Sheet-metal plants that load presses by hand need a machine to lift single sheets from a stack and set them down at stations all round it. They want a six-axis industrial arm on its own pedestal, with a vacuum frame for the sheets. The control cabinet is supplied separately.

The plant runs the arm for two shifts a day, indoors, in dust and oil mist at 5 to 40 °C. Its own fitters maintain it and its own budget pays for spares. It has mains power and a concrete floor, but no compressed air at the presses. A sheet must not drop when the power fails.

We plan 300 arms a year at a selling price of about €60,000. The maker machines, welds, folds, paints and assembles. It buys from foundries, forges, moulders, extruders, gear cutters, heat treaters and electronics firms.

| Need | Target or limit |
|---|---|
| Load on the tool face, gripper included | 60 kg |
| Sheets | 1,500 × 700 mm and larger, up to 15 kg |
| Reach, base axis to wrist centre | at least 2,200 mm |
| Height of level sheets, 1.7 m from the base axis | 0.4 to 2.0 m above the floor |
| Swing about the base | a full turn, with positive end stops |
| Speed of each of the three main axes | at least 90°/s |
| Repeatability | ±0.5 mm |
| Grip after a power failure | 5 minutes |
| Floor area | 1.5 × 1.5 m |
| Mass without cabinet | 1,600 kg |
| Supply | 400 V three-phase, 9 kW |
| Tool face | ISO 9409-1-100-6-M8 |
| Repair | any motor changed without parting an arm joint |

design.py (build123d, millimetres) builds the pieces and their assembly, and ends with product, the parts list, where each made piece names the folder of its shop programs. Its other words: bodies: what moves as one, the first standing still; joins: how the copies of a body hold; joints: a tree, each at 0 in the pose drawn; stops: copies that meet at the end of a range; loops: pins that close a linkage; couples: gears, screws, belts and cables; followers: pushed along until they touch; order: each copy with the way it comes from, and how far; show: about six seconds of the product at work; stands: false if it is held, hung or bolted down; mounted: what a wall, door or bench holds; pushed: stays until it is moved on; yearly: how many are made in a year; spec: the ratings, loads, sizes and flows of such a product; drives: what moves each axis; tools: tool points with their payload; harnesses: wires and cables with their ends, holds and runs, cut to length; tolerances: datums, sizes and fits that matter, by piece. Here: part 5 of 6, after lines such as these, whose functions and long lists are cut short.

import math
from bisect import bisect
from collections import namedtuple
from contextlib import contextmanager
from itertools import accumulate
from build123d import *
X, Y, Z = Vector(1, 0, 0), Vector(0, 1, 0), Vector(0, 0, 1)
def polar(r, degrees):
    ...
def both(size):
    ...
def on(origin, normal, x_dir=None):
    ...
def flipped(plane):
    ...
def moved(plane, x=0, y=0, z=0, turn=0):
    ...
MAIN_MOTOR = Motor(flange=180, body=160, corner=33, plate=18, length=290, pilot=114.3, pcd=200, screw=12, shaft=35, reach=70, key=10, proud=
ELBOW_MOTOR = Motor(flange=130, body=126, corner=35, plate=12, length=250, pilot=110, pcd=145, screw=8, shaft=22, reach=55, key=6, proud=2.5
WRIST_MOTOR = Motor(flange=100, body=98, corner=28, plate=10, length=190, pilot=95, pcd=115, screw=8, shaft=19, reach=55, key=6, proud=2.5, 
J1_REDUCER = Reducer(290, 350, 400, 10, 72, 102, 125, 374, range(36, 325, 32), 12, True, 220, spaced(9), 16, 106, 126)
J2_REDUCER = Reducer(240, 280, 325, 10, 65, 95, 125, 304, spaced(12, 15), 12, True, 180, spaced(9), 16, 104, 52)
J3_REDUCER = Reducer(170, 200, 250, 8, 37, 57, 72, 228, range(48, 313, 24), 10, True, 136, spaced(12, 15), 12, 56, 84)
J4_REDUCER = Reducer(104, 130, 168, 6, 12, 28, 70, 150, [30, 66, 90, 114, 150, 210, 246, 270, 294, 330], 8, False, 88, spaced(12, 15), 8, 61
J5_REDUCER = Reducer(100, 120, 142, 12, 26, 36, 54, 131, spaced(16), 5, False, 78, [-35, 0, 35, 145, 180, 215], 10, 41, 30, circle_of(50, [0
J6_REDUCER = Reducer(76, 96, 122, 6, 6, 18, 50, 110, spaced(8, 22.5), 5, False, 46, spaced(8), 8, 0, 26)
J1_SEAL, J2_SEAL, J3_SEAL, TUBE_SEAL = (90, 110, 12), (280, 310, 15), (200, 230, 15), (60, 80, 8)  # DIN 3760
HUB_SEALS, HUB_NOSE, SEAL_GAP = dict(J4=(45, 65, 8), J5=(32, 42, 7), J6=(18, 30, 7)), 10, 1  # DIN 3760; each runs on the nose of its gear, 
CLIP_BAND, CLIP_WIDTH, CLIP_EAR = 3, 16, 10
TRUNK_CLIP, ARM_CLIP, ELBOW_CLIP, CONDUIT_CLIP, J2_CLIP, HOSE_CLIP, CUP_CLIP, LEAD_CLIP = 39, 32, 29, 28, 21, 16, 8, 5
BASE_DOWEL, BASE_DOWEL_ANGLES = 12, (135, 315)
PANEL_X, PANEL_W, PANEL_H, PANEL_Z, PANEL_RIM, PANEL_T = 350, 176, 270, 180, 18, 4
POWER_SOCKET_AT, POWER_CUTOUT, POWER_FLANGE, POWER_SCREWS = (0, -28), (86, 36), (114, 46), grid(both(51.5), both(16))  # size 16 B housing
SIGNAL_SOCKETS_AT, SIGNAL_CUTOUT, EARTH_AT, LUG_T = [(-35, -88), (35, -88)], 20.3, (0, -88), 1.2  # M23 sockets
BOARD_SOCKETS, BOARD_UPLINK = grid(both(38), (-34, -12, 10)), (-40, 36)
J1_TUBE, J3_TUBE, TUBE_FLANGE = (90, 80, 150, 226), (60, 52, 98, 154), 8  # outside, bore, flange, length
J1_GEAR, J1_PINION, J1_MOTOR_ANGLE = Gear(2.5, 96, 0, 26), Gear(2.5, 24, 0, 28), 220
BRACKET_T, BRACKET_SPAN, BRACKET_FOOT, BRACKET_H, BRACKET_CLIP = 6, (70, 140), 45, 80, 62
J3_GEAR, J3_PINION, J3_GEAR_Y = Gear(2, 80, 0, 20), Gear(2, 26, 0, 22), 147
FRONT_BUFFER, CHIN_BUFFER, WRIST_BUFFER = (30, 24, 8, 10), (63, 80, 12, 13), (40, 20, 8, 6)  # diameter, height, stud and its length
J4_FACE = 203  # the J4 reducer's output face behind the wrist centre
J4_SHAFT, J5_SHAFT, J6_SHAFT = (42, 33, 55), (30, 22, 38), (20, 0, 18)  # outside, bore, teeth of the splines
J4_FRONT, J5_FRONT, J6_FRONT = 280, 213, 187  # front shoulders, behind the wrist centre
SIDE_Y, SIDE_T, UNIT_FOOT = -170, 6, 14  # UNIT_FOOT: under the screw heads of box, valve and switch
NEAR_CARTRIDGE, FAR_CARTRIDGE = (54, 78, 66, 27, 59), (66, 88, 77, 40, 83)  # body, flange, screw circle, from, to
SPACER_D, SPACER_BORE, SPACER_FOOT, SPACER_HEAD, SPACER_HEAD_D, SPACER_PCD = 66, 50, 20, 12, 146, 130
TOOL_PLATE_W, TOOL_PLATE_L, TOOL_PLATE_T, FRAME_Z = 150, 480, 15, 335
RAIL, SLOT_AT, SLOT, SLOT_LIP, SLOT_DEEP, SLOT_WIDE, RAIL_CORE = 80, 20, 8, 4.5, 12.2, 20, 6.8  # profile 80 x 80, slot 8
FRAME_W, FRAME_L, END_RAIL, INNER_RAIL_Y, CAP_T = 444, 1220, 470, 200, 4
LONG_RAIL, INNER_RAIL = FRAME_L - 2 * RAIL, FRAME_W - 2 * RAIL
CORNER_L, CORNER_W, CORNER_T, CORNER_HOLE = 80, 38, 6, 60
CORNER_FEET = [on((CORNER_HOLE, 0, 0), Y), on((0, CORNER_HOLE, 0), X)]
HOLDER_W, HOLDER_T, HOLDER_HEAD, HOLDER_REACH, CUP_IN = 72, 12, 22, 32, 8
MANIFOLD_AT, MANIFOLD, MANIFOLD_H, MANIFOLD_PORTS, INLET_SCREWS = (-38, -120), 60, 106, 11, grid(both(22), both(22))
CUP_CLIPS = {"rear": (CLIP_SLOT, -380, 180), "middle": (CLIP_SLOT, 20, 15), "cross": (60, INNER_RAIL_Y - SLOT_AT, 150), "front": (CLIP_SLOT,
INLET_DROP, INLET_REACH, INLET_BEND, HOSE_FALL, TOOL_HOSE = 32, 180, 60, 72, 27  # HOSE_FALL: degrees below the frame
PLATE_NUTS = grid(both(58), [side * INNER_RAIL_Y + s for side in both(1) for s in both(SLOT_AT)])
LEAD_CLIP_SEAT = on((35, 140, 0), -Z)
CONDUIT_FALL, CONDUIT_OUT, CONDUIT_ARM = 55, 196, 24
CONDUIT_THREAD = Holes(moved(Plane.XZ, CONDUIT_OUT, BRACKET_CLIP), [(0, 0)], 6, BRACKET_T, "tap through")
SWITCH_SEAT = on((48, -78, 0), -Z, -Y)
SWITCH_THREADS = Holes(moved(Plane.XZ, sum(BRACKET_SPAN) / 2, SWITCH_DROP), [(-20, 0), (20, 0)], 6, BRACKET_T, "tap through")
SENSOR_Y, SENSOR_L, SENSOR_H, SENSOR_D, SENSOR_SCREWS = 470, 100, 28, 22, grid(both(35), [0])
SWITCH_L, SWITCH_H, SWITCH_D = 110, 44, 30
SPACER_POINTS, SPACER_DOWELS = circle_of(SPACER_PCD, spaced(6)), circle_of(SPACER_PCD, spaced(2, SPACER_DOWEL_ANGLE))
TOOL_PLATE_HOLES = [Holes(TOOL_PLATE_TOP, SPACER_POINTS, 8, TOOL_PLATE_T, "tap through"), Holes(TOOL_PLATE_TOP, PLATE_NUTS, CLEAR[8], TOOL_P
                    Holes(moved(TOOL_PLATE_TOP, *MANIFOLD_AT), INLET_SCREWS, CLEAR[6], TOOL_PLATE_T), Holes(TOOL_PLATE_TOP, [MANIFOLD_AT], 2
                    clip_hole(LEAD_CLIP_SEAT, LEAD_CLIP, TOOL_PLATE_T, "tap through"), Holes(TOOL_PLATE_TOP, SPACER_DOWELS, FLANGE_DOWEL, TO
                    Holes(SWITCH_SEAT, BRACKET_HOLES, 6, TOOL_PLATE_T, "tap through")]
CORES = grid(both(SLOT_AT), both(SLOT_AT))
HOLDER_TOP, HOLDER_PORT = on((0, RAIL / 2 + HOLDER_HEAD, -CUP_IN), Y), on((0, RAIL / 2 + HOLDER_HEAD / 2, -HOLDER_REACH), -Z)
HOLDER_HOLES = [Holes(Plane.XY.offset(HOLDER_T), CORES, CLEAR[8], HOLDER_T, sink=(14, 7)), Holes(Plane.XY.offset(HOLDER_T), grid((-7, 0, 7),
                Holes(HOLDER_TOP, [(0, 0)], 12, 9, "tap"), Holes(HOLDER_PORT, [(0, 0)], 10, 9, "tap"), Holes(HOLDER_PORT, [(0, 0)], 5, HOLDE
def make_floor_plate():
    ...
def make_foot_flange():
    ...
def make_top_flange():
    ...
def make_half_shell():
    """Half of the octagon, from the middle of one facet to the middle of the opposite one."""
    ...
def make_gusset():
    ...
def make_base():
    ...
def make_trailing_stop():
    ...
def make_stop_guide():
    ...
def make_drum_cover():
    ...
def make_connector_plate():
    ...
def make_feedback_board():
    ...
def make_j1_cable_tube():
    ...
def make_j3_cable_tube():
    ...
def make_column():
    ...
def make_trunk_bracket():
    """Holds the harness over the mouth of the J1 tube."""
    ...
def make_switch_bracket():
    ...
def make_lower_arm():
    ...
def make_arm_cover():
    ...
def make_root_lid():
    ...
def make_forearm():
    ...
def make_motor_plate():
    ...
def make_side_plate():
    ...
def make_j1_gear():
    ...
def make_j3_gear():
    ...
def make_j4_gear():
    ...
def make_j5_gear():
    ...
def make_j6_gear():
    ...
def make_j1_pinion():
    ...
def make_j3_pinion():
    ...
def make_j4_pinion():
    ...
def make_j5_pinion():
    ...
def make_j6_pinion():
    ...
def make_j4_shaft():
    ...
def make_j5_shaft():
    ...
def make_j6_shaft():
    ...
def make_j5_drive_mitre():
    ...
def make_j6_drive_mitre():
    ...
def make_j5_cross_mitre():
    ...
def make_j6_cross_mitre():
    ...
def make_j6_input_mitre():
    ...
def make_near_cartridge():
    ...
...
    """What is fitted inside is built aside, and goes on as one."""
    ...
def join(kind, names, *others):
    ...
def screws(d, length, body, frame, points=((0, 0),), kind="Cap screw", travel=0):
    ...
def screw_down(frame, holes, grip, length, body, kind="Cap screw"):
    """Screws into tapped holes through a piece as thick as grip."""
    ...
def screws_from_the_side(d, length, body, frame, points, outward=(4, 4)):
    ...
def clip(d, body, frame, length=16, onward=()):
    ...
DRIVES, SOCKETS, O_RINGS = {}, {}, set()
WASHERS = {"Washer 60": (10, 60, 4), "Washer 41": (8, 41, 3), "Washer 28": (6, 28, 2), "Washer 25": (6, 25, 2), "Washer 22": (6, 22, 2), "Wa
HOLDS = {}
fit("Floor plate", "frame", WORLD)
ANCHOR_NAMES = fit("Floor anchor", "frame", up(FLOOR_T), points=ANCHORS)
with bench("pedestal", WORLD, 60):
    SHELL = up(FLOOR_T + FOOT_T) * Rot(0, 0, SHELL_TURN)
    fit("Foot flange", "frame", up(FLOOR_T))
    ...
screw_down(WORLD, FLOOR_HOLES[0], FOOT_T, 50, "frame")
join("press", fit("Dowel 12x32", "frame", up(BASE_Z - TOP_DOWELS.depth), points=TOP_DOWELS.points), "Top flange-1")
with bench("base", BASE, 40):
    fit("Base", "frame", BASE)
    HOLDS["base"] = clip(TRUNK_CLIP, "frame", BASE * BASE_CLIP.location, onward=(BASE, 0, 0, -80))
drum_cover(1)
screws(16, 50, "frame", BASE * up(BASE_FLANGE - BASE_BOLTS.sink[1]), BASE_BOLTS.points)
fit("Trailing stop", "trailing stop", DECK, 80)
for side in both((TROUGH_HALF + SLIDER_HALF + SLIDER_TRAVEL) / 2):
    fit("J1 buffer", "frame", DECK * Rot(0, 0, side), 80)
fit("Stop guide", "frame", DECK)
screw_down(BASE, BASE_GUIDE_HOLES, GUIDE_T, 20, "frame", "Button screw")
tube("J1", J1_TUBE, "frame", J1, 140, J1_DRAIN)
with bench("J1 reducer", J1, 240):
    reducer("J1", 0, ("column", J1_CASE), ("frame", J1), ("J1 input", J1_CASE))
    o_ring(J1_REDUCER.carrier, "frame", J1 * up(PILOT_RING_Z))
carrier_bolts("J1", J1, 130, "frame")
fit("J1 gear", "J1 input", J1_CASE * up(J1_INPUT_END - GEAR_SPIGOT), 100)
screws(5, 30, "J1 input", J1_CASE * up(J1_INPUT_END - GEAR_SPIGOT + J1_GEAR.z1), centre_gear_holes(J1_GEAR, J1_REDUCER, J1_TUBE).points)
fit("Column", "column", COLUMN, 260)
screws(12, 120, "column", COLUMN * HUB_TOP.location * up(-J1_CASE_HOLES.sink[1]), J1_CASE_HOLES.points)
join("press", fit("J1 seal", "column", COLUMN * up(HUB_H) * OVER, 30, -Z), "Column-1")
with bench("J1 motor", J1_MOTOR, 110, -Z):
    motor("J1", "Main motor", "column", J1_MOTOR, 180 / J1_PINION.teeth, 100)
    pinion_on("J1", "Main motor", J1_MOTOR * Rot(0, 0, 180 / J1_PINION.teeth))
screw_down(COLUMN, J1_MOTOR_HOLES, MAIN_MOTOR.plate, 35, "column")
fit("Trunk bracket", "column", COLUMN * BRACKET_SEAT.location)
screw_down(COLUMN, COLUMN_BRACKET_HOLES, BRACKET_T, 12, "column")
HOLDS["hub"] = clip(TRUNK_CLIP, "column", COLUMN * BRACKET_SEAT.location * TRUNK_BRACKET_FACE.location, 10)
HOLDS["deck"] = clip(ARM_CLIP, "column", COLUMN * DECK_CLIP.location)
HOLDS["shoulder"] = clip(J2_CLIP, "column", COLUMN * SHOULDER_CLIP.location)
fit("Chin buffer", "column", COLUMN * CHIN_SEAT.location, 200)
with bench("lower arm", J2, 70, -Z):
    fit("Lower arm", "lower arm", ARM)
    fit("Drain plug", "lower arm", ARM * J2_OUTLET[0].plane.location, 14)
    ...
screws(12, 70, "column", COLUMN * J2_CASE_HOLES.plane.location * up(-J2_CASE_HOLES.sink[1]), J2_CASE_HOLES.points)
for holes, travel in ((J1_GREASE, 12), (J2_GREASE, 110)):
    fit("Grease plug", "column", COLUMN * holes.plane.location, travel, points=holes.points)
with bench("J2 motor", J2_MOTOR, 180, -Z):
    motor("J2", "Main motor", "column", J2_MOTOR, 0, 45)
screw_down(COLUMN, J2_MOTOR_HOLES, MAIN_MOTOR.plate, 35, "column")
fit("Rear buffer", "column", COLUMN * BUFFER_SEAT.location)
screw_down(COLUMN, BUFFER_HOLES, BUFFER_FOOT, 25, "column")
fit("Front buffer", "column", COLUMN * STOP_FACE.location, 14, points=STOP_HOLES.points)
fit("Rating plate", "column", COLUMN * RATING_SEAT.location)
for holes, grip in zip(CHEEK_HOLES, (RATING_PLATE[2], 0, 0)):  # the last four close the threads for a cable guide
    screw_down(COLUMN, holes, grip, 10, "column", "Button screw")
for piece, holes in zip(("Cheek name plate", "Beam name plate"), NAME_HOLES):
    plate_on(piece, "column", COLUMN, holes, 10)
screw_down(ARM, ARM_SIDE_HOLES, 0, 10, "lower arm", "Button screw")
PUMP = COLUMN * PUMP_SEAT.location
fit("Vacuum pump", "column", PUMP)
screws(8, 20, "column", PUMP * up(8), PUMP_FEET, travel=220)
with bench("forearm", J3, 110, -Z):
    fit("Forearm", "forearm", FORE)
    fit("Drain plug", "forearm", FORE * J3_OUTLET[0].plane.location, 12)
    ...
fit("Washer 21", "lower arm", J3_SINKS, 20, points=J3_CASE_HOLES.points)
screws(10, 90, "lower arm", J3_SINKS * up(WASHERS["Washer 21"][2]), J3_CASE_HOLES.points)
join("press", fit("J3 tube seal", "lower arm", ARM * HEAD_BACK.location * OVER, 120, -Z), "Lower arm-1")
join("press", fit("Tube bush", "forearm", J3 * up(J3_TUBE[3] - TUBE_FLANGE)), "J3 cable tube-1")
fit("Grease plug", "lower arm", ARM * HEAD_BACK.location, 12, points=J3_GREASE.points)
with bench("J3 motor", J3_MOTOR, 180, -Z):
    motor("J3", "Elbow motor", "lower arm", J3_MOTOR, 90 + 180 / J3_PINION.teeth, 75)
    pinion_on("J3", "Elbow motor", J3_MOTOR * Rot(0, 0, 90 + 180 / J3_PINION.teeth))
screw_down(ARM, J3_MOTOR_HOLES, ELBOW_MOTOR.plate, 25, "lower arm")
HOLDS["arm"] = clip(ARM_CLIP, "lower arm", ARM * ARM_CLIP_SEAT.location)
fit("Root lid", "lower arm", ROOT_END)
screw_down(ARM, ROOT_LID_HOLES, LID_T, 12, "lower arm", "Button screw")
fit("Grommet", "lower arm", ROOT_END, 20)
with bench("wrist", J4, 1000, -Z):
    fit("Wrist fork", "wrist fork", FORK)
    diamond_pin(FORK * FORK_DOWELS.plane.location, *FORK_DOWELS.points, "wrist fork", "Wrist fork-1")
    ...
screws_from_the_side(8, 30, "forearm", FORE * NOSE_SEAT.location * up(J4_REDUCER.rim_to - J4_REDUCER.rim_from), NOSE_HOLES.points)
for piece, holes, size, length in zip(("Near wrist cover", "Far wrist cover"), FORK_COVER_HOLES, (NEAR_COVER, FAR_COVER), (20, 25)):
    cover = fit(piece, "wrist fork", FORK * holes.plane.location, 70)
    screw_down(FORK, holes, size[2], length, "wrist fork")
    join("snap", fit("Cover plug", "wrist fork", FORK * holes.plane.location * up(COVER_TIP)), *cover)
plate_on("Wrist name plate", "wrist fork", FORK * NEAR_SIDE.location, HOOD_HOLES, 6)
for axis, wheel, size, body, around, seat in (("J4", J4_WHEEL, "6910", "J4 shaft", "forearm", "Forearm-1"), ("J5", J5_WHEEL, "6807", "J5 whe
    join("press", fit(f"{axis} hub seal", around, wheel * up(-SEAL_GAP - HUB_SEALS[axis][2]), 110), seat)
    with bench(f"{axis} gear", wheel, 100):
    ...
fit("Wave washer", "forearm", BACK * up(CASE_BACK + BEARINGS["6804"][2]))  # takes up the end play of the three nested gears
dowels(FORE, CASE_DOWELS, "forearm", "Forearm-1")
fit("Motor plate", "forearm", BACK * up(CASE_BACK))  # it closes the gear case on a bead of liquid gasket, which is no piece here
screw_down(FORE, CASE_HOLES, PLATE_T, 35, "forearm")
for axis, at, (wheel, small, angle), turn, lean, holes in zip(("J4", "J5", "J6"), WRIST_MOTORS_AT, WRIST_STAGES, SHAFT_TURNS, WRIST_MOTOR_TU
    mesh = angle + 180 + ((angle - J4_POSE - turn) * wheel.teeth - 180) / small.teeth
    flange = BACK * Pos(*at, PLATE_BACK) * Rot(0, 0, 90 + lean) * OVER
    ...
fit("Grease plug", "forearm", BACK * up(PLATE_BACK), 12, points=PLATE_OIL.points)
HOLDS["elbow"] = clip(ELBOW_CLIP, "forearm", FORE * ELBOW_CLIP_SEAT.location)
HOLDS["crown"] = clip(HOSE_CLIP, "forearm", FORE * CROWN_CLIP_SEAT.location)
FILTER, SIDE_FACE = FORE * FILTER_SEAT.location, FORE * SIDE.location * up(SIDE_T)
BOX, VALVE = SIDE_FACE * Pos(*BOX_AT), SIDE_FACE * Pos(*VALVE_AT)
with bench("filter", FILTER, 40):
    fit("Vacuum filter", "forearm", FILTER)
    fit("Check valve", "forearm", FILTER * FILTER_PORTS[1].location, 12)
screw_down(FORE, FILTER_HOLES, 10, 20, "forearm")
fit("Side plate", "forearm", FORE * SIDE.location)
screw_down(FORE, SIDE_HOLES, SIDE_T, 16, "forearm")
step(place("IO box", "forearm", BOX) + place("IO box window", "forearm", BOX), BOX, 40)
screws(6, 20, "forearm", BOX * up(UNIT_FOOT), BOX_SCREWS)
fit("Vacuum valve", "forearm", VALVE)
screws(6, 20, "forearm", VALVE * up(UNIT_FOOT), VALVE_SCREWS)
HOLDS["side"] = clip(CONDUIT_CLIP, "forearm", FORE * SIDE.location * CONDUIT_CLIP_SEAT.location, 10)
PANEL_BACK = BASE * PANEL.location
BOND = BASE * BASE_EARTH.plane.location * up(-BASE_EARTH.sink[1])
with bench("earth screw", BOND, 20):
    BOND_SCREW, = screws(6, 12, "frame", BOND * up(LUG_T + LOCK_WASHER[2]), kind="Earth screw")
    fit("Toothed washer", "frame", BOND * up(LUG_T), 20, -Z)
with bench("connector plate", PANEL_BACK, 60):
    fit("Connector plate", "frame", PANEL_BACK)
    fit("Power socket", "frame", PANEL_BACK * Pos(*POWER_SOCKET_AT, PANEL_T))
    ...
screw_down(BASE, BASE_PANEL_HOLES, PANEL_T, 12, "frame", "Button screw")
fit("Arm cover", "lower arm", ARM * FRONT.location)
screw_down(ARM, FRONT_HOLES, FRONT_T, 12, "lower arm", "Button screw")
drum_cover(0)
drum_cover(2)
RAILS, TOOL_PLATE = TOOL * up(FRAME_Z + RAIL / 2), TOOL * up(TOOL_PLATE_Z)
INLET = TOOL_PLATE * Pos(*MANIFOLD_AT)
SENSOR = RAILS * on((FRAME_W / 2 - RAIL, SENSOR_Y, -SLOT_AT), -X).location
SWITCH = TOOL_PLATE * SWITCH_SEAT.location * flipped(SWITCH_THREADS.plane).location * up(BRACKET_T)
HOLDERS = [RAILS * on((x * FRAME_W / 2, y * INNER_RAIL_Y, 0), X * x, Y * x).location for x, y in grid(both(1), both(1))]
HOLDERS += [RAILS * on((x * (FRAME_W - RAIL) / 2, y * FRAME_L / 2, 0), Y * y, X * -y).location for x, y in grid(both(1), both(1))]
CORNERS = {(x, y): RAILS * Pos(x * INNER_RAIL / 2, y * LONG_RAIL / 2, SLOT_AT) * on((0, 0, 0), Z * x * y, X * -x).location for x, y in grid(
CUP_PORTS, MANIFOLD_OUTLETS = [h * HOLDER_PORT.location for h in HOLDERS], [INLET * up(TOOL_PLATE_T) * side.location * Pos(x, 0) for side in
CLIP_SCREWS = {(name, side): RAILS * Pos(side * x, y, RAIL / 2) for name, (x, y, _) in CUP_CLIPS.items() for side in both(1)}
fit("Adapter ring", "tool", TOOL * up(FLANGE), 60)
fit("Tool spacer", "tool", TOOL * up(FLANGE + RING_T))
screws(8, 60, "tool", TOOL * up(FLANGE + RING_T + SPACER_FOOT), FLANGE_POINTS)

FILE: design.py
with bench("gripper", TOOL, 200):
    fit("Tool plate", "tool", TOOL_PLATE)
    join("press", fit("Dowel 8x24", "tool", TOOL_PLATE * up(-10), direction=-Z, points=SPACER_DOWELS), "Tool plate-1")
    for y in both(1):
        with bench(f"inner rail {y:+}", TOOL, 20):
            fit("Inner rail", "tool", RAILS * on((0, y * INNER_RAIL_Y, 0), X, Z).location)
            for x in both(1):
                fit("Slot nut", "tool", TOOL * up(FRAME_Z + SLOT_LIP) * OVER, 110, X * x, [(a, -b) for a, b in PLATE_NUTS if a * x > 0 and b * y > 0])
                if y > 0:
                    fit("Slot nut M6", "tool", CLIP_SCREWS["cross", x] * up(-SLOT_LIP), 110, X * x)
    screws(8, 25, "tool", TOOL_PLATE * OVER, PLATE_NUTS)
    for x in both(1):
        fit("Long rail", "tool", RAILS * on((x * (FRAME_W - RAIL) / 2, 0, 0), Y, Z).location, 20, X)
    for name, toward in (("middle", -1), ("rear", -1), ("front", 1)):
        for x in both(1):
            fit("Slot nut M6", "tool", CLIP_SCREWS[name, x] * up(-SLOT_LIP) * Rot(0, 0, 90), LONG_RAIL / 2 - toward * CUP_CLIPS[name][1] + 20, X * toward)
    for x, _ in SENSOR_SCREWS:
        fit("Slot nut", "tool", SENSOR * Pos(x, 0, -SLOT_LIP), 120, X)
    for corner in CORNERS.values():
        fit("Slot nut", "tool", corner * CORNER_FEET[1].location * up(-SLOT_LIP), 90, -X)
    for y in both(1):
        end = RAILS * on((0, y * (FRAME_L - RAIL) / 2, 0), X, Z).location
        bar = fit("End rail", "tool", end, 20, X)
        for x in both(1):
            fit("Slot nut", "tool", CORNERS[x, y] * CORNER_FEET[0].location * up(-SLOT_LIP), 180, -X)
        for tip in (end, end * OVER):
            join("press", fit("End cap", "tool", tip * up(END_RAIL / 2)), *bar)
    for corner in CORNERS.values():
        fit("Corner bracket", "tool", corner, 20, X)
        for foot in CORNER_FEET:
            screws(8, 16, "tool", corner * foot.location * up(CORNER_T), travel=50)
            roundabout(TOOL, 0, 0, 120)
    for holder in HOLDERS:
        fit("Cup holder", "tool", holder, 20, Y)
        screws(8, 110, "tool", holder * up(HOLDER_T - HOLDER_HOLES[0].sink[1]), CORES)
        fit("Suction cup", "tool", holder * HOLDER_TOP.location)
    fit("Port ring", "tool", INLET * up(TOOL_PLATE_T) * OVER, direction=-Z)
    fit("Manifold", "tool", INLET * up(TOOL_PLATE_T))
    fit("Port ring", "tool", INLET, direction=-Z)
    fit("Inlet elbow", "tool", INLET, 40, -Z)
    screws(6, 35, "tool", INLET * OVER * up(8), INLET_SCREWS)
    FLOW_VALVES = [fit("Flow valve", "tool", port, 10)[0] for port in CUP_PORTS]  # each shuts when its cup is uncovered or torn
    SENSING = INLET * INLET_TAPS[0].location, SWITCH * SWITCH_PORT.location
    FITTINGS = [fit("Push-in fitting", "tool", port, 10)[0] for port in (*MANIFOLD_OUTLETS, SENSING[0])]
    for (name, x), seat in CLIP_SCREWS.items():
        HOLDS[name, x] = clip(CUP_CLIP, "tool", seat * Rot(0, 0, 90 + x * (CUP_CLIPS[name][2] - 90)) * Pos(-CUP_CLIP / 2 - CLIP_EAR, 0), 12)
    fit("Vacuum gauge", "tool", INLET * INLET_TAPS[1].location, 10)
    fit("Sheet sensor", "tool", SENSOR)
    screws(8, 20, "tool", SENSOR * up(10), SENSOR_SCREWS, travel=40)
    roundabout(TOOL, 0, 0, -80)
    fit("Switch bracket", "tool", TOOL_PLATE * SWITCH_SEAT.location)
    screw_down(TOOL_PLATE, TOOL_PLATE_HOLES[-1], BRACKET_T, 16, "tool")
    fit("Vacuum switch", "tool", SWITCH)
    screws(6, 20, "tool", SWITCH * up(UNIT_FOOT), SWITCH_THREADS.points)
    FITTINGS += fit("Push-in fitting", "tool", SENSING[1], 10)
    ear = moved(flipped(CONDUIT_THREAD.plane), z=BRACKET_T, turn=270 - CONDUIT_FALL)
    HOLDS["tool"] = clip(CONDUIT_CLIP, "tool", TOOL_PLATE * SWITCH_SEAT.location * ear.location * Pos(-CONDUIT_CLIP / 2 - CLIP_EAR, 0), 10)
    HOLDS["plate"] = clip(LEAD_CLIP, "tool", TOOL_PLATE * LEAD_CLIP_SEAT.location)
screws_from_the_side(8, 25, "tool", TOOL_PLATE * OVER * up(SPACER_HEAD), SPACER_POINTS, (6, 0))


# ================================================================ wiring
# Supplies, all from the cabinet, which also holds the servo drives, the brake outputs and the two-channel stop circuit that cuts both:
#   motors: three phases of 400 V from each axis's drive, 11.5 A (J1, J2), 5.6 A (J3), 3 A (wrist), up to 24, 14 and 9 A for seconds, limited by the drive, by the power socket and that motor's power cable
#   brakes: 24 V, 0.8 A each, on two cores of the same cables
#   vacuum pump: 400 V, 1.5 A from its contactor and motor breaker, by the power socket and the pump cable
#   feedback: 12 V, 0.4 A by signal socket 1 to the fuse of the feedback board, whose inputs J1 to J6 take each motor's resolver and thermistor by its resolver cable
#   gripper: 24 V, 1 A, fused at 2 A, and the fieldbus by signal socket 2 to the IO box, which switches the valve and reads the vacuum switch and the sheet sensor
#   earth: from the power socket to the connector plate, to the base, and by a core of each cable to every motor and the pump, and so to the link that each is bolted to
#   screens: each resolver cable's by its drain wire and the board's standoffs, each motor cable's in a clamp of the power socket, the bus cable's on its socket, all to the connector plate
# The trunk is of torsion cable for 360 degrees a metre each way. Its clips are closed on it with every axis at mid-range.
def end(copy, by, frame, direction=Z, **words):
    return {"on": copy, "by": by, "at": spot(frame), "out": way(frame, direction), **words}


def led(frame, *points):
    return [spot(frame, *point) for point in points]


def cable(kind, start, start_pins, to, to_pins, cores):
    return {"kind": kind, "from": start, "to": to, "cores": [[net, str(a), str(b), colour, amps] for a, b, (net, colour, amps) in zip(start_pins, to_pins, cores, strict=True)]}


def power_pins(k):
    """Of the k-th cable in the power socket: three phases, its terminal on the earth bar, two brake contacts and its screen clamp."""
    contacts = range(5 * k + 1, 5 * k + 6)
    return [*contacts[:3], f"PE{k + 1}", *contacts[3:], f"S{k + 1}"]


def phases(name, amps):
    return [(f"{name} U", "brown", amps), (f"{name} V", "black", amps), (f"{name} W", "grey", amps), ("PE", "green-yellow", 0)]


def resolver_nets(k):
    """The last is the drain wire of the screen."""
    return [*(f"{winding}{k}{pole}" for winding in ("EXC", "SIN", "COS") for pole in "PN"), f"TEMP{k}", "GND", "PE"]


def hose(name, kind, d, after, start, to, *route, **words):
    return {"name": name, "after": after, "ends": {"a": start, "b": to}, "runs": [["a", *route, "b"]], "cables": [{"kind": kind, "d": d, "from": "a", "to": "b"}], **words}


MOTOR_CABLES = dict(J1=(4, 11.5), J2=(4, 11.5), J3=(1, 5.6), J4=(0.75, 3), J5=(0.75, 3), J6=(0.75, 3))  # mm2, amps
UPLINK_NETS, SCREEN = ("+12V", "GND", "OUT_A", "OUT_B", "IN_B", "IN_A"), ("PE", "screen", 0)
MOTOR_PINS = 1, 4, 3, 2, "A", "B", "shell"  # M23 servo power, 8 poles: U, V, W, earth, brake +, brake -, screen
RESOLVER_PINS = 10, 7, 1, 2, 11, 12, 8, 9, "shell"  # M23 signal, 12 poles: exciter, sine, cosine, thermistor, screen
PUMP_PINS = 1, 2, 3, "PE"  # M12 S-coded, IEC 61076-2-111
CAN_PINS = 2, 3, 4, 5, 1  # M12 A-coded, CiA 303-1: V+, V-, CAN_H, CAN_L, screen
M8_PINS = 1, 3, 4  # IEC 60947-5-2: brown, blue, black
TRUNK = {
    "name": "Trunk", "after": "Vacuum valve-1",
    "ends": {**SOCKETS,
             **{f"{axis} feedback": {"board": "Feedback board-1", "ref": axis, "keyed": "axis label and lead length"} for axis in MOTOR_CABLES},
             "power": end("Power socket-1", "heavy-duty", PANEL_BACK * Pos(*POWER_SOCKET_AT), -Z, row=way(PANEL_BACK, X), amps=16, fitted_in_place=True),
             "bus": end("Signal socket-2", "solder", PANEL_BACK * Pos(*SIGNAL_SOCKETS_AT[1], PANEL_T - 12), -Z, row=way(PANEL_BACK, X), pitch=3),
             "earth": end(EARTH_SCREW, "ring M6", PANEL_BACK * Pos(*EARTH_AT), Y, row=way(PANEL_BACK, -Z)),
             "bond": end(BOND_SCREW, "ring M6", BOND, -Y, row=way(BOND)),
             "pump": end("Vacuum pump-1", "M12 power", PUMP * PUMP_GLAND.location),
             "box": end("IO box-1", "M12 5", BOX * BOX_PORTS[0].location),
             "suction": end("Vacuum pump-1", "fitting", PUMP * PUMP_INLET.location),
             "filter": end("Check valve-1", "fitting", FILTER * FILTER_PORTS[1].location * up(CHECK_VALVE_L))},
    "holds": {**{name: HOLDS[name] for name in ("base", "hub", "deck", "shoulder", "arm", "elbow", "crown")}, "fan": {"at": spot(BASE, 125, 25, 150), "along": way(BASE, Vector(*polar(1, 155)))}},
    "runs": [["power", 170, "fan"], ["bus", 235, "fan"], ["power", 145, *led(BASE, (265, 0, 125), (300, 0, 105)), "earth"], ["power", 205, *led(BASE, (250, -45, 155), (215, -85, 165)), "bond"],
             *([f"{axis} feedback", length, *led(BASE, (268 + y / 2, 0.7 * x, 198 - y / 2)), "fan"] for axis, (x, y), length in zip(MOTOR_CABLES, BOARD_SOCKETS, (265, 250, 240, 255, 242, 232))),
             {"via": ["fan", 395, *led(BASE, (25, 135, 152), (-30, 250, 110)), "base"], "cover": "ties"},
             # the loop that hangs in the pedestal takes the twist of J1
             {"via": ["base", 2155, *led(BASE, (-45, 270, -300), (-40, 240, -620), (-22, 135, -720), (-4, 25, -620), (0, 0, -300), (0, 0, 200), (0, 0, 440)), "hub"], "cover": "braid"},
             ["hub", 360, *led(COLUMN, (20, 15, 270), (70, -20, 325), (62, -80, 312)), "J1 power"],
             ["hub", 355, *led(COLUMN, (12, 10, 290), (55, -25, 365), (55, -85, 360)), "J1 resolver"],
             ["hub", 200, *led(COLUMN, (30, -55, 240)), "pump"],
             {"via": ["hub", 505, *led(COLUMN, (-50, 18, 270), (-150, 45, 260), (-250, 18, 145)), "shoulder"], "cover": "ties"},
             *(["shoulder", length, *led(COLUMN, (-425, -190, 112), (-490, -248, 84), (-545, -272, 92), (-585, y, 74)), f"J2 {use}"] for use, y, length in (("power", -325, 485), ("resolver", -350, 525))),
             ["suction", 390, *led(COLUMN, (95, 175, 215), (10, 225, 125)), "deck"],
             {"via": ["hub", 590, *led(COLUMN, (0, 35, 285), (15, 125, 300), (15, 195, 205), (-40, 248, 110)), "deck"], "cover": "braid"},
             {"via": ["deck", 1310, *led(COLUMN, (-300, 400, 105), (-500, 420, 140), (-650, 345, 165)), *led(ARM, (0, 200, 0), (35, 105, -10), (135, 65, -30), (300, 135, -55)), "arm"], "cover": "braid"},
             *(["arm", length, *led(ARM, (620, 298, -82)), f"J3 {use}"] for use, length in (("power", 315), ("resolver", 345))),
             {"via": ["arm", 1410, *led(ARM, (615, 295, -35), (690, 400, -5), (760, 495, 0), (850, 510, 0), (922, 440, 0), (930, 320, 0), (930, 205, 0), (930, 45, 0)), *led(FORE, (10, -45, -80), (50, -120, -80), (115, -170, -76)), "elbow"], "cover": "braid"},
             ["elbow", 255, *led(FORE, (300, -200, -98), (362, -184, -118)), "J4 power"],
             ["elbow", 295, *led(FORE, (330, -205, -90), (412, -180, -112)), "J4 resolver"],
             ["elbow", 360, *led(FORE, (315, -208, -68), (376, -262, -18), (382, -258, 48)), "J5 power"],
             ["elbow", 360, *led(FORE, (335, -205, -58), (405, -245, -5), (428, -240, 50)), "J5 resolver"],
             ["elbow", 450, *led(FORE, (335, -184, -50), (385, -200, 30), (385, -200, 120), (385, -165, 165)), "J6 power"],
             ["elbow", 470, *led(FORE, (350, -180, -48), (408, -192, 40), (425, -188, 130), (434, -155, 166)), "J6 resolver"],
             ["elbow", 180, *led(FORE, (300, -218, -68)), "box"],
             ["elbow", 580, *led(FORE, (285, -172, -52), (325, -160, 10), (332, -145, 85), (318, -100, 160), (270, -40, 190)), "crown"],
             ["crown", 358, *led(FORE, (10, 25, 172), (-105, 72, 118)), "filter"]],
    "wires": [["PE", "power.PE8", "earth.1", "2.5 mm2 green-yellow"], ["PE", "power.PE9", "bond.1", "2.5 mm2 green-yellow"]],
    "cables": [*(cable(f"6x{size} screened robot cable", "power", power_pins(k), f"{axis} power", MOTOR_PINS, phases(axis, amps) + [(f"{axis} brake", "red", 0.8), (f"{axis} brake return", "blue", 0.8), SCREEN])
                 for k, (axis, (size, amps)) in enumerate(MOTOR_CABLES.items())),
               *(cable("8x0.14 screened robot cable, twisted pairs", f"J{k} feedback", range(1, 10), f"J{k} resolver", RESOLVER_PINS,
                       [(net, colour, 0.02) for net, colour in zip(resolver_nets(k), ("white", "brown", "green", "yellow", "grey", "pink", "blue", "red"))] + [SCREEN]) for k in range(1, 7)),
               cable("4x0.75 robot cable", "power", power_pins(len(MOTOR_CABLES))[:4], "pump", PUMP_PINS, phases("Pump", 1.5)),
               cable("4x0.34 screened robot cable, twisted pairs", "bus", CAN_PINS, "box", CAN_PINS, [("+24V", "red", 1), ("0V", "black", 1), ("CAN_H", "white", 0.1), ("CAN_L", "blue", 0.1), SCREEN]),
               {"kind": "blue PU hose", "d": 16, "from": "suction", "to": "filter"}]}
UPLINK = {
    "name": "Uplink", "after": "Feedback board-1",
    "ends": {"board": {"board": "Feedback board-1", "ref": "J7"}, "socket": end("Signal socket-1", "solder", PANEL_BACK * Pos(*SIGNAL_SOCKETS_AT[0], PANEL_T - 12), -Z, row=way(PANEL_BACK, X), pitch=3)},
    "runs": [{"via": ["board", 160, *led(BASE, (305, -52, 185), (305, -52, 110)), "socket"], "cover": "twisted"}],
    "wires": [[net, f"board.{k}", f"socket.{k}", f"AWG24 {colour}", 0.4] for k, (net, colour) in enumerate(zip(UPLINK_NETS, ("red", "black", "white", "blue", "green", "yellow")), 1)]}

VALVE_LEAD = {
    "name": "Valve lead", "after": "Vacuum valve-1",
    "ends": {"box": end("IO box-1", "M8 3", BOX * BOX_PORTS[1].location), "coil": end("Vacuum valve-1", "M8 3", VALVE * VALVE_COIL.location)},
    "runs": [["box", 285, *led(FORE, (195, -228, -50), (130, -218, -45), (88, -214, 20)), "coil"]],
    "cables": [cable("3x0.34 cable", "box", M8_PINS, "coil", M8_PINS, [("Grip", "brown", 0.35), ("0V", "blue", 0.35), ("Release", "black", 0.35)])]}
GRIPPER_LEAD = {
    "name": "Gripper lead",
    "ends": {"box": end("IO box-1", "M12 8", BOX * BOX_PORTS[2].location), "switch": end("Vacuum switch-1", "lead", SWITCH * Pos(-SWITCH_L / 2, 0, 7), -X),
             "sensor": end("Sheet sensor-1", "M8 3", SENSOR * Pos(-SENSOR_L / 2, 0, SENSOR_D / 2), -X)},
    "holds": {name: HOLDS[name] for name in ("side", "tool", "plate")},
    "runs": [{"via": ["box", 475, *led(FORE, (168, -240, -75), (98, -225, -82), (62, -200, -10), (52, -194, 70)), "side"], "cover": "conduit 21"},
             {"via": ["side", 1490, *led(FORE, (-60, -195, 132), (-115, -200, 75), (-150, -205, -40), (-215, -220, -180), (-330, -245, -258), (-475, -280, -240), (-600, -310, -135), (-680, -335, 20), (-725, -330, 150)), "tool"], "cover": "conduit 21"},
             ["tool", 330, *led(TOOL, (25, -255, 296), (18, -130, 292), (32, -88, 245)), "switch"],
             ["tool", 475, *led(TOOL, (27, -255, 298), (40, -115, 303), (84, -10, 305), (58, 80, 312)), "plate"],
             ["plate", 280, *led(TOOL, (45, 235, 314), (115, 330, 345)), "sensor"]],
    "cables": [cable("3x0.25 robot cable", "box", range(pin, pin + 3), unit, M8_PINS, [("+24V", "brown", 0.05), ("0V", "blue", 0.05), (signal, "black", 0.01)]) for unit, signal, pin in (("switch", "Vacuum on", 1), ("sensor", "Sheet seen", 4))]}
# for each outlet of the manifold: its cup, the half of the frame, and the free lengths from clip to clip; with the cups down, no hose hangs within 20 of their lips
CUP_HOSES = [(2, 1, [180]), (3, 1, [220, "middle", 215]), (7, 1, [275, "cross", 265, "front", 156]), (5, -1, [254, "cross", 265, "front", 156]),
             (1, -1, [165, "middle", 215]), (0, -1, [120]), (4, -1, [265, "rear", 176]), (6, 1, [320, "rear", 176])]
HARNESSES = [TRUNK, UPLINK, VALVE_LEAD, GRIPPER_LEAD,
             hose("Valve hose", "yellow PU hose", 16, "Vacuum valve-1", end("Vacuum filter-1", "fitting", FILTER * FILTER_PORTS[0].location), end("Vacuum valve-1", "fitting", VALVE * VALVE_IN.location),
                  485, *led(FORE, (-150, 38, 132), (-45, 0, 180), (50, -35, 195), (103, -95, 184))),
             # some 150 longer than its loop needs, so that J4 can run through its whole range
             hose("Tool hose", "black PU vacuum hose", TOOL_HOSE, "@gripper", end("Vacuum valve-1", "fitting", VALVE * VALVE_OUT.location), end("Inlet elbow-1", "fitting", INLET * INLET_MOUTH.location),
                  1800, *led(FORE, (130, -265, -16), (70, -295, -175), (-50, -345, -280), (-200, -385, -322), (-350, -410, -310), (-490, -425, -252), (-612, -430, -152), (-705, -425, -20), (-760, -400, 130))),
             hose("Switch hose", "blue PU hose", 8, FITTINGS[-1], *(end(name, "fitting", port * up(FITTING_L)) for name, port in zip(FITTINGS[-2:], SENSING)), 67),
             *(hose(f"Cup hose {k + 1}", "blue PU hose", 8, "Sheet sensor-1", end(FITTINGS[k], "fitting", MANIFOLD_OUTLETS[k] * up(FITTING_L)), end(FLOW_VALVES[cup], "fitting", CUP_PORTS[cup] * up(FLOW_VALVE_L)),
                    *route, holds={name: HOLDS[name, side] for name in route[1::2]}) for k, (cup, side, route) in enumerate(CUP_HOSES))]


def copies(piece, shape):
    return [at * shape for at in PLACES[piece]]


if __name__ == "__main__":
    assembly = Compound(children=[
        *copies("Floor plate", make_floor_plate()),  # Floor plate
        *copies("Floor anchor", make_anchor()),  # Floor anchor
        *copies("Foot flange", make_foot_flange()),  # Foot flange
        *copies("Half shell", make_half_shell()),  # Half shell
        *copies("Gusset", make_gusset()),  # Gusset
        *copies("Top flange", make_top_flange()),  # Top flange
        *copies("Dowel 12x32", make_dowel(BASE_DOWEL, 32)),  # Dowel 12x32
        *copies("Base", make_base()),  # Base
        *copies("Cable clip 39", make_clip(TRUNK_CLIP)),  # Cable clip 39
        *copies("Drum cover", make_drum_cover()),  # Drum cover
        *copies("J1 cable tube", make_j1_cable_tube()),  # J1 cable tube
        *copies("O-ring 150", make_o_ring(J1_TUBE[2])),  # O-ring 150
        *copies("J1 reducer case", make_reducer_case(J1_REDUCER)),  # J1 reducer case
        *copies("J1 reducer carrier", make_reducer_carrier(J1_REDUCER)),  # J1 reducer carrier
        *copies("J1 reducer input", make_hollow_input(J1_GEAR, J1_REDUCER, J1_TUBE, J1_INPUT_END)),  # J1 reducer input
        *copies("O-ring 350", make_o_ring(J1_REDUCER.body)),  # O-ring 350
        *copies("O-ring 290", make_o_ring(J1_REDUCER.carrier)),  # O-ring 290
        *copies("J1 gear", make_j1_gear()),  # J1 gear
        *copies("Column", make_column()),  # Column
        *copies("J1 seal", make_lip_seal(*J1_SEAL)),  # J1 seal
        *copies("Main motor housing", make_motor_housing(MAIN_MOTOR)),  # Main motor housing
        *copies("Main motor stator", make_motor_ring(MAIN_MOTOR, 0)),  # Main motor stator
        *copies("Main motor brake", make_motor_ring(MAIN_MOTOR, 1)),  # Main motor brake
        *copies("Main motor resolver", make_motor_ring(MAIN_MOTOR, 2)),  # Main motor resolver
        *copies("Main motor rotor", make_motor_rotor(MAIN_MOTOR)),  # Main motor rotor
        *copies("O-ring 114", make_o_ring(MAIN_MOTOR.pilot)),  # O-ring 114
        *copies("Angle socket", make_receptacle()),  # Angle socket
        *copies("J1 pinion", make_j1_pinion()),  # J1 pinion
        *copies("Washer 41", make_washer(*WASHERS["Washer 41"])),  # Washer 41
        *copies("Trunk bracket", make_trunk_bracket()),  # Trunk bracket
        *copies("Cable clip 32", make_clip(ARM_CLIP)),  # Cable clip 32
        *copies("Cable clip 21", make_clip(J2_CLIP)),  # Cable clip 21
        *copies("Lower arm", make_lower_arm()),  # Lower arm
        *copies("J2 seal", make_lip_seal(*J2_SEAL)),  # J2 seal
        *copies("J2 reducer case", make_reducer_case(J2_REDUCER)),  # J2 reducer case
        *copies("J2 reducer carrier", make_reducer_carrier(J2_REDUCER)),  # J2 reducer carrier
        *copies("J2 reducer input", make_keyed_input(J2_REDUCER, J2_INPUT_END, MAIN_MOTOR)),  # J2 reducer input
        *copies("O-ring 280", make_o_ring(J2_REDUCER.body)),  # O-ring 280
        *copies("Grease plug", make_grease_plug()),  # Grease plug
        *copies("Drain plug", make_drain_plug()),  # Drain plug
        *copies("Rear buffer", make_rear_buffer()),  # Rear buffer
        *copies("Front buffer", make_stud_buffer(*FRONT_BUFFER)),  # Front buffer
        *copies("Trailing stop", make_trailing_stop()),  # Trailing stop
        *copies("J1 buffer", make_j1_buffer()),  # J1 buffer
        *copies("Stop guide", make_stop_guide()),  # Stop guide
        *copies("Chin buffer", make_stud_buffer(*CHIN_BUFFER)),  # Chin buffer
        *copies("Elbow buffer", make_elbow_buffer()),  # Elbow buffer
        *copies("Wrist buffer", make_stud_buffer(*WRIST_BUFFER)),  # Wrist buffer
        *copies("Rating plate", make_rating_plate()),  # Rating plate
        *copies("Cheek name plate", make_cheek_name_plate()),  # Cheek name plate
        *copies("Beam name plate", make_beam_name_plate()),  # Beam name plate
        *copies("Wrist name plate", make_wrist_name_plate()),  # Wrist name plate
        *copies("Vacuum pump", make_vacuum_pump()),  # Vacuum pump
        *copies("Forearm", make_forearm()),  # Forearm
        *copies("J3 seal", make_lip_seal(*J3_SEAL)),  # J3 seal
        *copies("J3 cable tube", make_j3_cable_tube()),  # J3 cable tube
        *copies("O-ring 98", make_o_ring(J3_TUBE[2])),  # O-ring 98
        *copies("J3 reducer case", make_reducer_case(J3_REDUCER)),  # J3 reducer case
        *copies("J3 reducer carrier", make_reducer_carrier(J3_REDUCER)),  # J3 reducer carrier
        *copies("J3 reducer input", make_hollow_input(J3_GEAR, J3_REDUCER, J3_TUBE, J3_INPUT_END)),  # J3 reducer input
        *copies("O-ring 200", make_o_ring(J3_REDUCER.body)),  # O-ring 200
        *copies("J3 gear", make_j3_gear()),  # J3 gear
        *copies("J3 tube seal", make_lip_seal(*TUBE_SEAL)),  # J3 tube seal
        *copies("Elbow motor housing", make_motor_housing(ELBOW_MOTOR)),  # Elbow motor housing
        *copies("Elbow motor stator", make_motor_ring(ELBOW_MOTOR, 0)),  # Elbow motor stator
        *copies("Elbow motor brake", make_motor_ring(ELBOW_MOTOR, 1)),  # Elbow motor brake
        *copies("Elbow motor resolver", make_motor_ring(ELBOW_MOTOR, 2)),  # Elbow motor resolver
        *copies("Elbow motor rotor", make_motor_rotor(ELBOW_MOTOR)),  # Elbow motor rotor
        *copies("O-ring 110", make_o_ring(ELBOW_MOTOR.pilot)),  # O-ring 110
        *copies("J3 pinion", make_j3_pinion()),  # J3 pinion
        *copies("Washer 28", make_washer(*WASHERS["Washer 28"])),  # Washer 28
        *copies("Washer 21", make_washer(*WASHERS["Washer 21"])),  # Washer 21
        *copies("Washer 60", make_washer(*WASHERS["Washer 60"])),  # Washer 60
        *copies("Root lid", make_root_lid()),  # Root lid
        *copies("Grommet", make_grommet()),  # Grommet
        *copies("Arm liner", make_arm_liner()),  # Arm liner
        *copies("Elbow liner", make_elbow_liner()),  # Elbow liner
        *copies("Tube bush", make_tube_bush()),  # Tube bush
        *copies("Wrist fork", make_wrist_fork()),  # Wrist fork
        *copies("J5 drive mitre", make_j5_drive_mitre()),  # J5 drive mitre
        *copies("Bearing 6008 inner ring", make_bearing_ring("6008", outer=False)),  # Bearing 6008 inner ring
        *copies("Bearing 6008 outer ring", make_bearing_ring("6008", outer=True)),  # Bearing 6008 outer ring
        *copies("Bearing 6804 inner ring", make_bearing_ring("6804", outer=False)),  # Bearing 6804 inner ring
        *copies("Bearing 6804 outer ring", make_bearing_ring("6804", outer=True)),  # Bearing 6804 outer ring
        *copies("J6 drive mitre", make_j6_drive_mitre()),  # J6 drive mitre
        *copies("Far cartridge", make_far_cartridge()),  # Far cartridge
        *copies("Far shim", make_far_shim()),  # Far shim
        *copies("O-ring 66", make_o_ring(FAR_CARTRIDGE[0])),  # O-ring 66
        *copies("Bearing 6902 inner ring", make_bearing_ring("6902", outer=False)),  # Bearing 6902 inner ring
        *copies("Bearing 6902 outer ring", make_bearing_ring("6902", outer=True)),  # Bearing 6902 outer ring
        *copies("J5 cross mitre", make_j5_cross_mitre()),  # J5 cross mitre
        *copies("Parallel key", make_key()),  # Parallel key
        *copies("Flanged pulley", make_pulley(flanged=True)),  # Flanged pulley
        *copies("Flanged pulley bush", make_taper_bush()),  # Flanged pulley bush
        *copies("Near cartridge", make_near_cartridge()),  # Near cartridge
        *copies("Near shim", make_near_shim()),  # Near shim
        *copies("O-ring 54", make_o_ring(NEAR_CARTRIDGE[0])),  # O-ring 54
        *copies("J6 cross mitre", make_j6_cross_mitre()),  # J6 cross mitre
        *copies("Tilting body", make_tilting_body()),  # Tilting body
        *copies("J6 input mitre", make_j6_input_mitre()),  # J6 input mitre
        *copies("Bearing 6005 inner ring", make_bearing_ring("6005", outer=False)),  # Bearing 6005 inner ring
        *copies("Bearing 6005 outer ring", make_bearing_ring("6005", outer=True)),  # Bearing 6005 outer ring
        *copies("Circlip", make_circlip()),  # Circlip
        *copies("J6 reducer case", make_reducer_case(J6_REDUCER)),  # J6 reducer case
        *copies("J6 reducer carrier", make_reducer_carrier(J6_REDUCER)),  # J6 reducer carrier
        *copies("J6 reducer input", make_splined_input(J6_REDUCER, J6_REDUCER.length, J6_SHAFT[2])),  # J6 reducer input
        *copies("O-ring 96", make_o_ring(J6_REDUCER.body)),  # O-ring 96
        *copies("Tool flange", make_tool_flange()),  # Tool flange
        *copies("Bearing 6910 inner ring", make_bearing_ring("6910", outer=False)),  # Bearing 6910 inner ring
        *copies("Bearing 6910 outer ring", make_bearing_ring("6910", outer=True)),  # Bearing 6910 outer ring
        *copies("Plain pulley", make_pulley(flanged=False)),  # Plain pulley
        *copies("Plain pulley bush", make_taper_bush()),  # Plain pulley bush
        *copies("J5 reducer case", make_reducer_case(J5_REDUCER)),  # J5 reducer case
        *copies("J5 reducer carrier", make_reducer_carrier(J5_REDUCER)),  # J5 reducer carrier
        *copies("J5 reducer input", make_stub_input()),  # J5 reducer input
        *copies("J5 reducer case seal", make_unit_seal(J5_REDUCER.carrier)),  # J5 reducer case seal
        *copies("J5 reducer carrier seal", make_unit_seal(J5_REDUCER.shaft)),  # J5 reducer carrier seal
        *copies("O-ring 120", make_o_ring(J5_REDUCER.body)),  # O-ring 120
        *copies("Toothed belt", make_belt()),  # Toothed belt
        *copies("Far tension post", make_far_tension_post()),  # Far tension post
        *copies("Tension roller hub", make_tension_roller(shell=False)),  # Tension roller hub
        *copies("Tension roller shell", make_tension_roller(shell=True)),  # Tension roller shell
        *copies("Washer 25", make_washer(*WASHERS["Washer 25"])),  # Washer 25
        *copies("Washer 22", make_washer(*WASHERS["Washer 22"])),  # Washer 22
        *copies("Near tension post", make_near_tension_post()),  # Near tension post
        *copies("J4 reducer case", make_reducer_case(J4_REDUCER)),  # J4 reducer case
        *copies("J4 reducer carrier", make_reducer_carrier(J4_REDUCER)),  # J4 reducer carrier
        *copies("J4 reducer input", make_splined_input(J4_REDUCER, J4_FRONT - J4_FACE, J4_SHAFT[2])),  # J4 reducer input
        *copies("J4 reducer case seal", make_unit_seal(J4_REDUCER.carrier)),  # J4 reducer case seal
        *copies("J4 reducer carrier seal", make_unit_seal(J4_REDUCER.shaft)),  # J4 reducer carrier seal
        *copies("O-ring 130", make_o_ring(J4_REDUCER.body)),  # O-ring 130
        *copies("J6 shaft", make_j6_shaft()),  # J6 shaft
        *copies("J5 shaft", make_j5_shaft()),  # J5 shaft
        *copies("J4 shaft", make_j4_shaft()),  # J4 shaft
        *copies("Near wrist cover", make_near_cover()),  # Near wrist cover
        *copies("Cover plug", make_cover_plug()),  # Cover plug
        *copies("Far wrist cover", make_far_cover()),  # Far wrist cover
        *copies("J4 gear", make_j4_gear()),  # J4 gear
        *copies("Bearing 6807 inner ring", make_bearing_ring("6807", outer=False)),  # Bearing 6807 inner ring
        *copies("Bearing 6807 outer ring", make_bearing_ring("6807", outer=True)),  # Bearing 6807 outer ring
        *copies("J5 gear", make_j5_gear()),  # J5 gear
        *copies("J6 gear", make_j6_gear()),  # J6 gear
        *copies("J4 hub seal", make_hub_seal(*HUB_SEALS["J4"])),  # J4 hub seal
        *copies("J5 hub seal", make_hub_seal(*HUB_SEALS["J5"])),  # J5 hub seal
        *copies("J6 hub seal", make_hub_seal(*HUB_SEALS["J6"])),  # J6 hub seal
        *copies("Core plug", make_core_plug()),  # Core plug
        *copies("Wave washer", make_wave_washer()),  # Wave washer
        *copies("Dowel 8x24", make_dowel(8, 24)),  # Dowel 8x24
        *copies("Diamond pin 8x24", make_diamond_pin(8, 24)),  # Diamond pin 8x24
        *copies("Motor plate", make_motor_plate()),  # Motor plate
        *copies("Wrist motor housing", make_motor_housing(WRIST_MOTOR)),  # Wrist motor housing
        *copies("Wrist motor stator", make_motor_ring(WRIST_MOTOR, 0)),  # Wrist motor stator
        *copies("Wrist motor brake", make_motor_ring(WRIST_MOTOR, 1)),  # Wrist motor brake
        *copies("Wrist motor resolver", make_motor_ring(WRIST_MOTOR, 2)),  # Wrist motor resolver
        *copies("Wrist motor rotor", make_motor_rotor(WRIST_MOTOR)),  # Wrist motor rotor
        *copies("O-ring 95", make_o_ring(WRIST_MOTOR.pilot)),  # O-ring 95
        *copies("J4 pinion", make_j4_pinion()),  # J4 pinion
        *copies("J5 pinion", make_j5_pinion()),  # J5 pinion
        *copies("J6 pinion", make_j6_pinion()),  # J6 pinion
        *copies("Cable clip 29", make_clip(ELBOW_CLIP)),  # Cable clip 29
        *copies("Cable clip 16", make_clip(HOSE_CLIP)),  # Cable clip 16
        *copies("Vacuum filter", make_vacuum_filter()),  # Vacuum filter
        *copies("Check valve", make_check_valve()),  # Check valve
        *copies("Side plate", make_side_plate()),  # Side plate
        *copies("IO box", make_io_box()),  # IO box
        *copies("IO box window", make_io_window()),  # IO box window
        *copies("Vacuum valve", make_vacuum_valve()),  # Vacuum valve
        *copies("Cable clip 28", make_clip(CONDUIT_CLIP)),  # Cable clip 28
        *copies("Connector plate", make_connector_plate()),  # Connector plate
        *copies("Power socket", make_power_socket()),  # Power socket
        *copies("Signal socket", make_signal_socket()),  # Signal socket
        *copies("Socket nut", make_nut(20, 24, 4)),  # Socket nut
        *copies("Earth nut", make_nut(6, 10, 5.2)),  # Earth nut
        *copies("Toothed washer", make_toothed_washer()),  # Toothed washer
        *copies("Standoff", make_standoff()),  # Standoff
        *copies("Feedback board", make_feedback_board()),  # Feedback board
        *copies("Arm cover", make_arm_cover()),  # Arm cover
        *copies("Dowel 8x50", make_dowel(8, 50)),  # Dowel 8x50
        *copies("Adapter ring", make_adapter_ring()),  # Adapter ring
        *copies("Tool spacer", make_tool_spacer()),  # Tool spacer
        *copies("Tool plate", make_tool_plate()),  # Tool plate
        *copies("Inner rail", make_inner_rail()),  # Inner rail
        *copies("Slot nut", make_slot_nut(8)),  # Slot nut
        *copies("Slot nut M6", make_slot_nut(6)),  # Slot nut M6
        *copies("Long rail", make_long_rail()),  # Long rail
        *copies("End rail", make_end_rail()),  # End rail
        *copies("End cap", make_end_cap()),  # End cap
        *copies("Corner bracket", make_corner_bracket()),  # Corner bracket
        *copies("Cup holder", make_cup_holder()),  # Cup holder
        *copies("Suction cup", make_suction_cup()),  # Suction cup
        *copies("Port ring", make_port_ring()),  # Port ring
        *copies("Manifold", make_manifold()),  # Manifold
        *copies("Inlet elbow", make_inlet_elbow()),  # Inlet elbow
        *copies("Push-in fitting", make_push_in_fitting(FITTING_L)),  # Push-in fitting
        *copies("Flow valve", make_push_in_fitting(FLOW_VALVE_L)),  # Flow valve
        *copies("Vacuum gauge", make_vacuum_gauge()),  # Vacuum gauge
        *copies("Sheet sensor", make_sheet_sensor()),  # Sheet sensor
        *copies("Switch bracket", make_switch_bracket()),  # Switch bracket
        *copies("Vacuum switch", make_vacuum_switch()),  # Vacuum switch
        *copies("Cable clip 8", make_clip(CUP_CLIP)),  # Cable clip 8
        *copies("Cable clip 5", make_clip(LEAD_CLIP)),  # Cable clip 5
        *copies("Sunk screw M4x12", make_screw("ISO10642", 4, 12)),  # Sunk screw M4x12
        *copies("Cap screw M3x6", make_screw("ISO4762", 3, 6)),  # Cap screw M3x6
        *copies("Cap screw M4x8", make_screw("ISO4762", 4, 8)),  # Cap screw M4x8
        *copies("Cap screw M5x20", make_screw("ISO4762", 5, 20)),  # Cap screw M5x20
        *copies("Cap screw M5x25", make_screw("ISO4762", 5, 25)),  # Cap screw M5x25
        *copies("Cap screw M5x30", make_screw("ISO4762", 5, 30)),  # Cap screw M5x30
        *copies("Cap screw M6x10", make_screw("ISO4762", 6, 10)),  # Cap screw M6x10
        *copies("Cap screw M6x12", make_screw("ISO4762", 6, 12)),  # Cap screw M6x12
        *copies("Earth screw M6x12", make_screw("ISO4762", 6, 12)),  # Earth screw M6x12
        *copies("Cap screw M6x16", make_screw("ISO4762", 6, 16)),  # Cap screw M6x16
        *copies("Earth screw M6x16", make_screw("ISO4762", 6, 16)),  # Earth screw M6x16
        *copies("Cap screw M6x20", make_screw("ISO4762", 6, 20)),  # Cap screw M6x20
        *copies("Cap screw M6x35", make_screw("ISO4762", 6, 35)),  # Cap screw M6x35
        *copies("Cap screw M8x16", make_screw("ISO4762", 8, 16)),  # Cap screw M8x16
        *copies("Cap screw M8x20", make_screw("ISO4762", 8, 20)),  # Cap screw M8x20
        *copies("Cap screw M8x25", make_screw("ISO4762", 8, 25)),  # Cap screw M8x25
        *copies("Cap screw M8x30", make_screw("ISO4762", 8, 30)),  # Cap screw M8x30
        *copies("Cap screw M8x35", make_screw("ISO4762", 8, 35)),  # Cap screw M8x35
        *copies("Cap screw M8x60", make_screw("ISO4762", 8, 60)),  # Cap screw M8x60
        *copies("Cap screw M8x75", make_screw("ISO4762", 8, 75)),  # Cap screw M8x75
        *copies("Cap screw M8x110", make_screw("ISO4762", 8, 110)),  # Cap screw M8x110
        *copies("Cap screw M10x25", make_screw("ISO4762", 10, 25)),  # Cap screw M10x25
        *copies("Cap screw M10x60", make_screw("ISO4762", 10, 60)),  # Cap screw M10x60
        *copies("Cap screw M10x90", make_screw("ISO4762", 10, 90)),  # Cap screw M10x90
        *copies("Cap screw M12x35", make_screw("ISO4762", 12, 35)),  # Cap screw M12x35
        *copies("Cap screw M12x70", make_screw("ISO4762", 12, 70)),  # Cap screw M12x70
        *copies("Cap screw M12x80", make_screw("ISO4762", 12, 80)),  # Cap screw M12x80
        *copies("Cap screw M12x120", make_screw("ISO4762", 12, 120)),  # Cap screw M12x120
        *copies("Cap screw M16x50", make_screw("ISO4762", 16, 50)),  # Cap screw M16x50
        *copies("Cap screw M16x130", make_screw("ISO4762", 16, 130)),  # Cap screw M16x130
        *copies("Cap screw M16x140", make_screw("ISO4762", 16, 140)),  # Cap screw M16x140
        *copies("Cap screw M20x50", make_screw("ISO4762", 20, 50)),  # Cap screw M20x50
        *copies("Button screw M3x6", make_screw("ISO7380", 3, 6)),  # Button screw M3x6
        *copies("Button screw M4x10", make_screw("ISO7380", 4, 10)),  # Button screw M4x10
        *copies("Button screw M6x10", make_screw("ISO7380", 6, 10)),  # Button screw M6x10
        *copies("Button screw M6x12", make_screw("ISO7380", 6, 12)),  # Button screw M6x12
        *copies("Button screw M6x40", make_screw("ISO7380", 6, 40)),  # Button screw M6x40
        *copies("Button screw M6x65", make_screw("ISO7380", 6, 65)),  # Button screw M6x65
        *copies("Button screw M8x20", make_screw("ISO7380", 8, 20)),  # Button screw M8x20
    ])

WHITE, SILVER, MOTOR_BLACK = "#eef0f2 paint", "#b4b6bc paint", "#1c1a20 paint"
S235, DC01, IRON, A356, AL6061, AL6063, AL5052 = "mild steel S235", "steel DC01", "ductile iron", "aluminium A356", "aluminium 6061-T6", "aluminium 6063-T6", "aluminium 5052-H32"
GEAR_STEEL, C45, ALLOY = "case-hardening steel 16MnCr5", "steel C45", "alloy steel 42CrMo4"

MADE = [(["Floor plate"], S235, "#2c3644 paint"),
        (["Foot flange", "Top flange", "Half shell", "Gusset"], S235, WHITE),
        (["Base", "Column"], IRON, WHITE),
        (["Drum cover"], DC01, WHITE),
        (["Connector plate", "Trunk bracket", "Switch bracket", "Side plate"], S235, "zinc steel"),
        (["Lower arm", "Forearm"], A356, WHITE),
        (["Arm cover", "Root lid"], AL5052, WHITE),
        (["Motor plate"], AL6061, WHITE),
        (["Wrist fork", "Tilting body", "Near wrist cover", "Far wrist cover"], A356, SILVER),
        ([f"{axis} {kind}" for axis in ("J1", "J3") for kind in ("gear", "pinion")], ALLOY, "steel"),  # quenched and tempered as bar, so no heat distorts the finished teeth
        ([f"{axis} {kind}" for axis in ("J4", "J5", "J6") for kind in ("gear", "pinion")], GEAR_STEEL, "steel"),
        (["J5 drive mitre", "J6 drive mitre", "J5 cross mitre", "J6 cross mitre", "J6 input mitre"], GEAR_STEEL, "steel"),
        (["J4 shaft", "J5 shaft", "J6 shaft", "J1 cable tube", "J3 cable tube", "Near cartridge", "Far cartridge", "Near tension post", "Far tension post"], C45, "steel"),
        (["Tool flange"], ALLOY, "steel"),
        (["Adapter ring"], "phenolic laminate", "black plastic"),
        (["Tool spacer", "Tool plate", "Manifold"], AL6061, "aluminium"),
        (["Long rail", "End rail", "Inner rail", "Cup holder"], AL6063, "aluminium"),
        (["Feedback board"], "FR4", "green plastic"),
        (["Trailing stop"], IRON, "grey steel"),
        (["Stop guide"], S235, "zinc steel"),
        (["Near shim", "Far shim"], DC01, "steel"),
        (["Rating plate"], AL5052, "#34343c paint"),
        (["Cheek name plate", "Beam name plate", "Wrist name plate"], AL5052, "aluminium")]
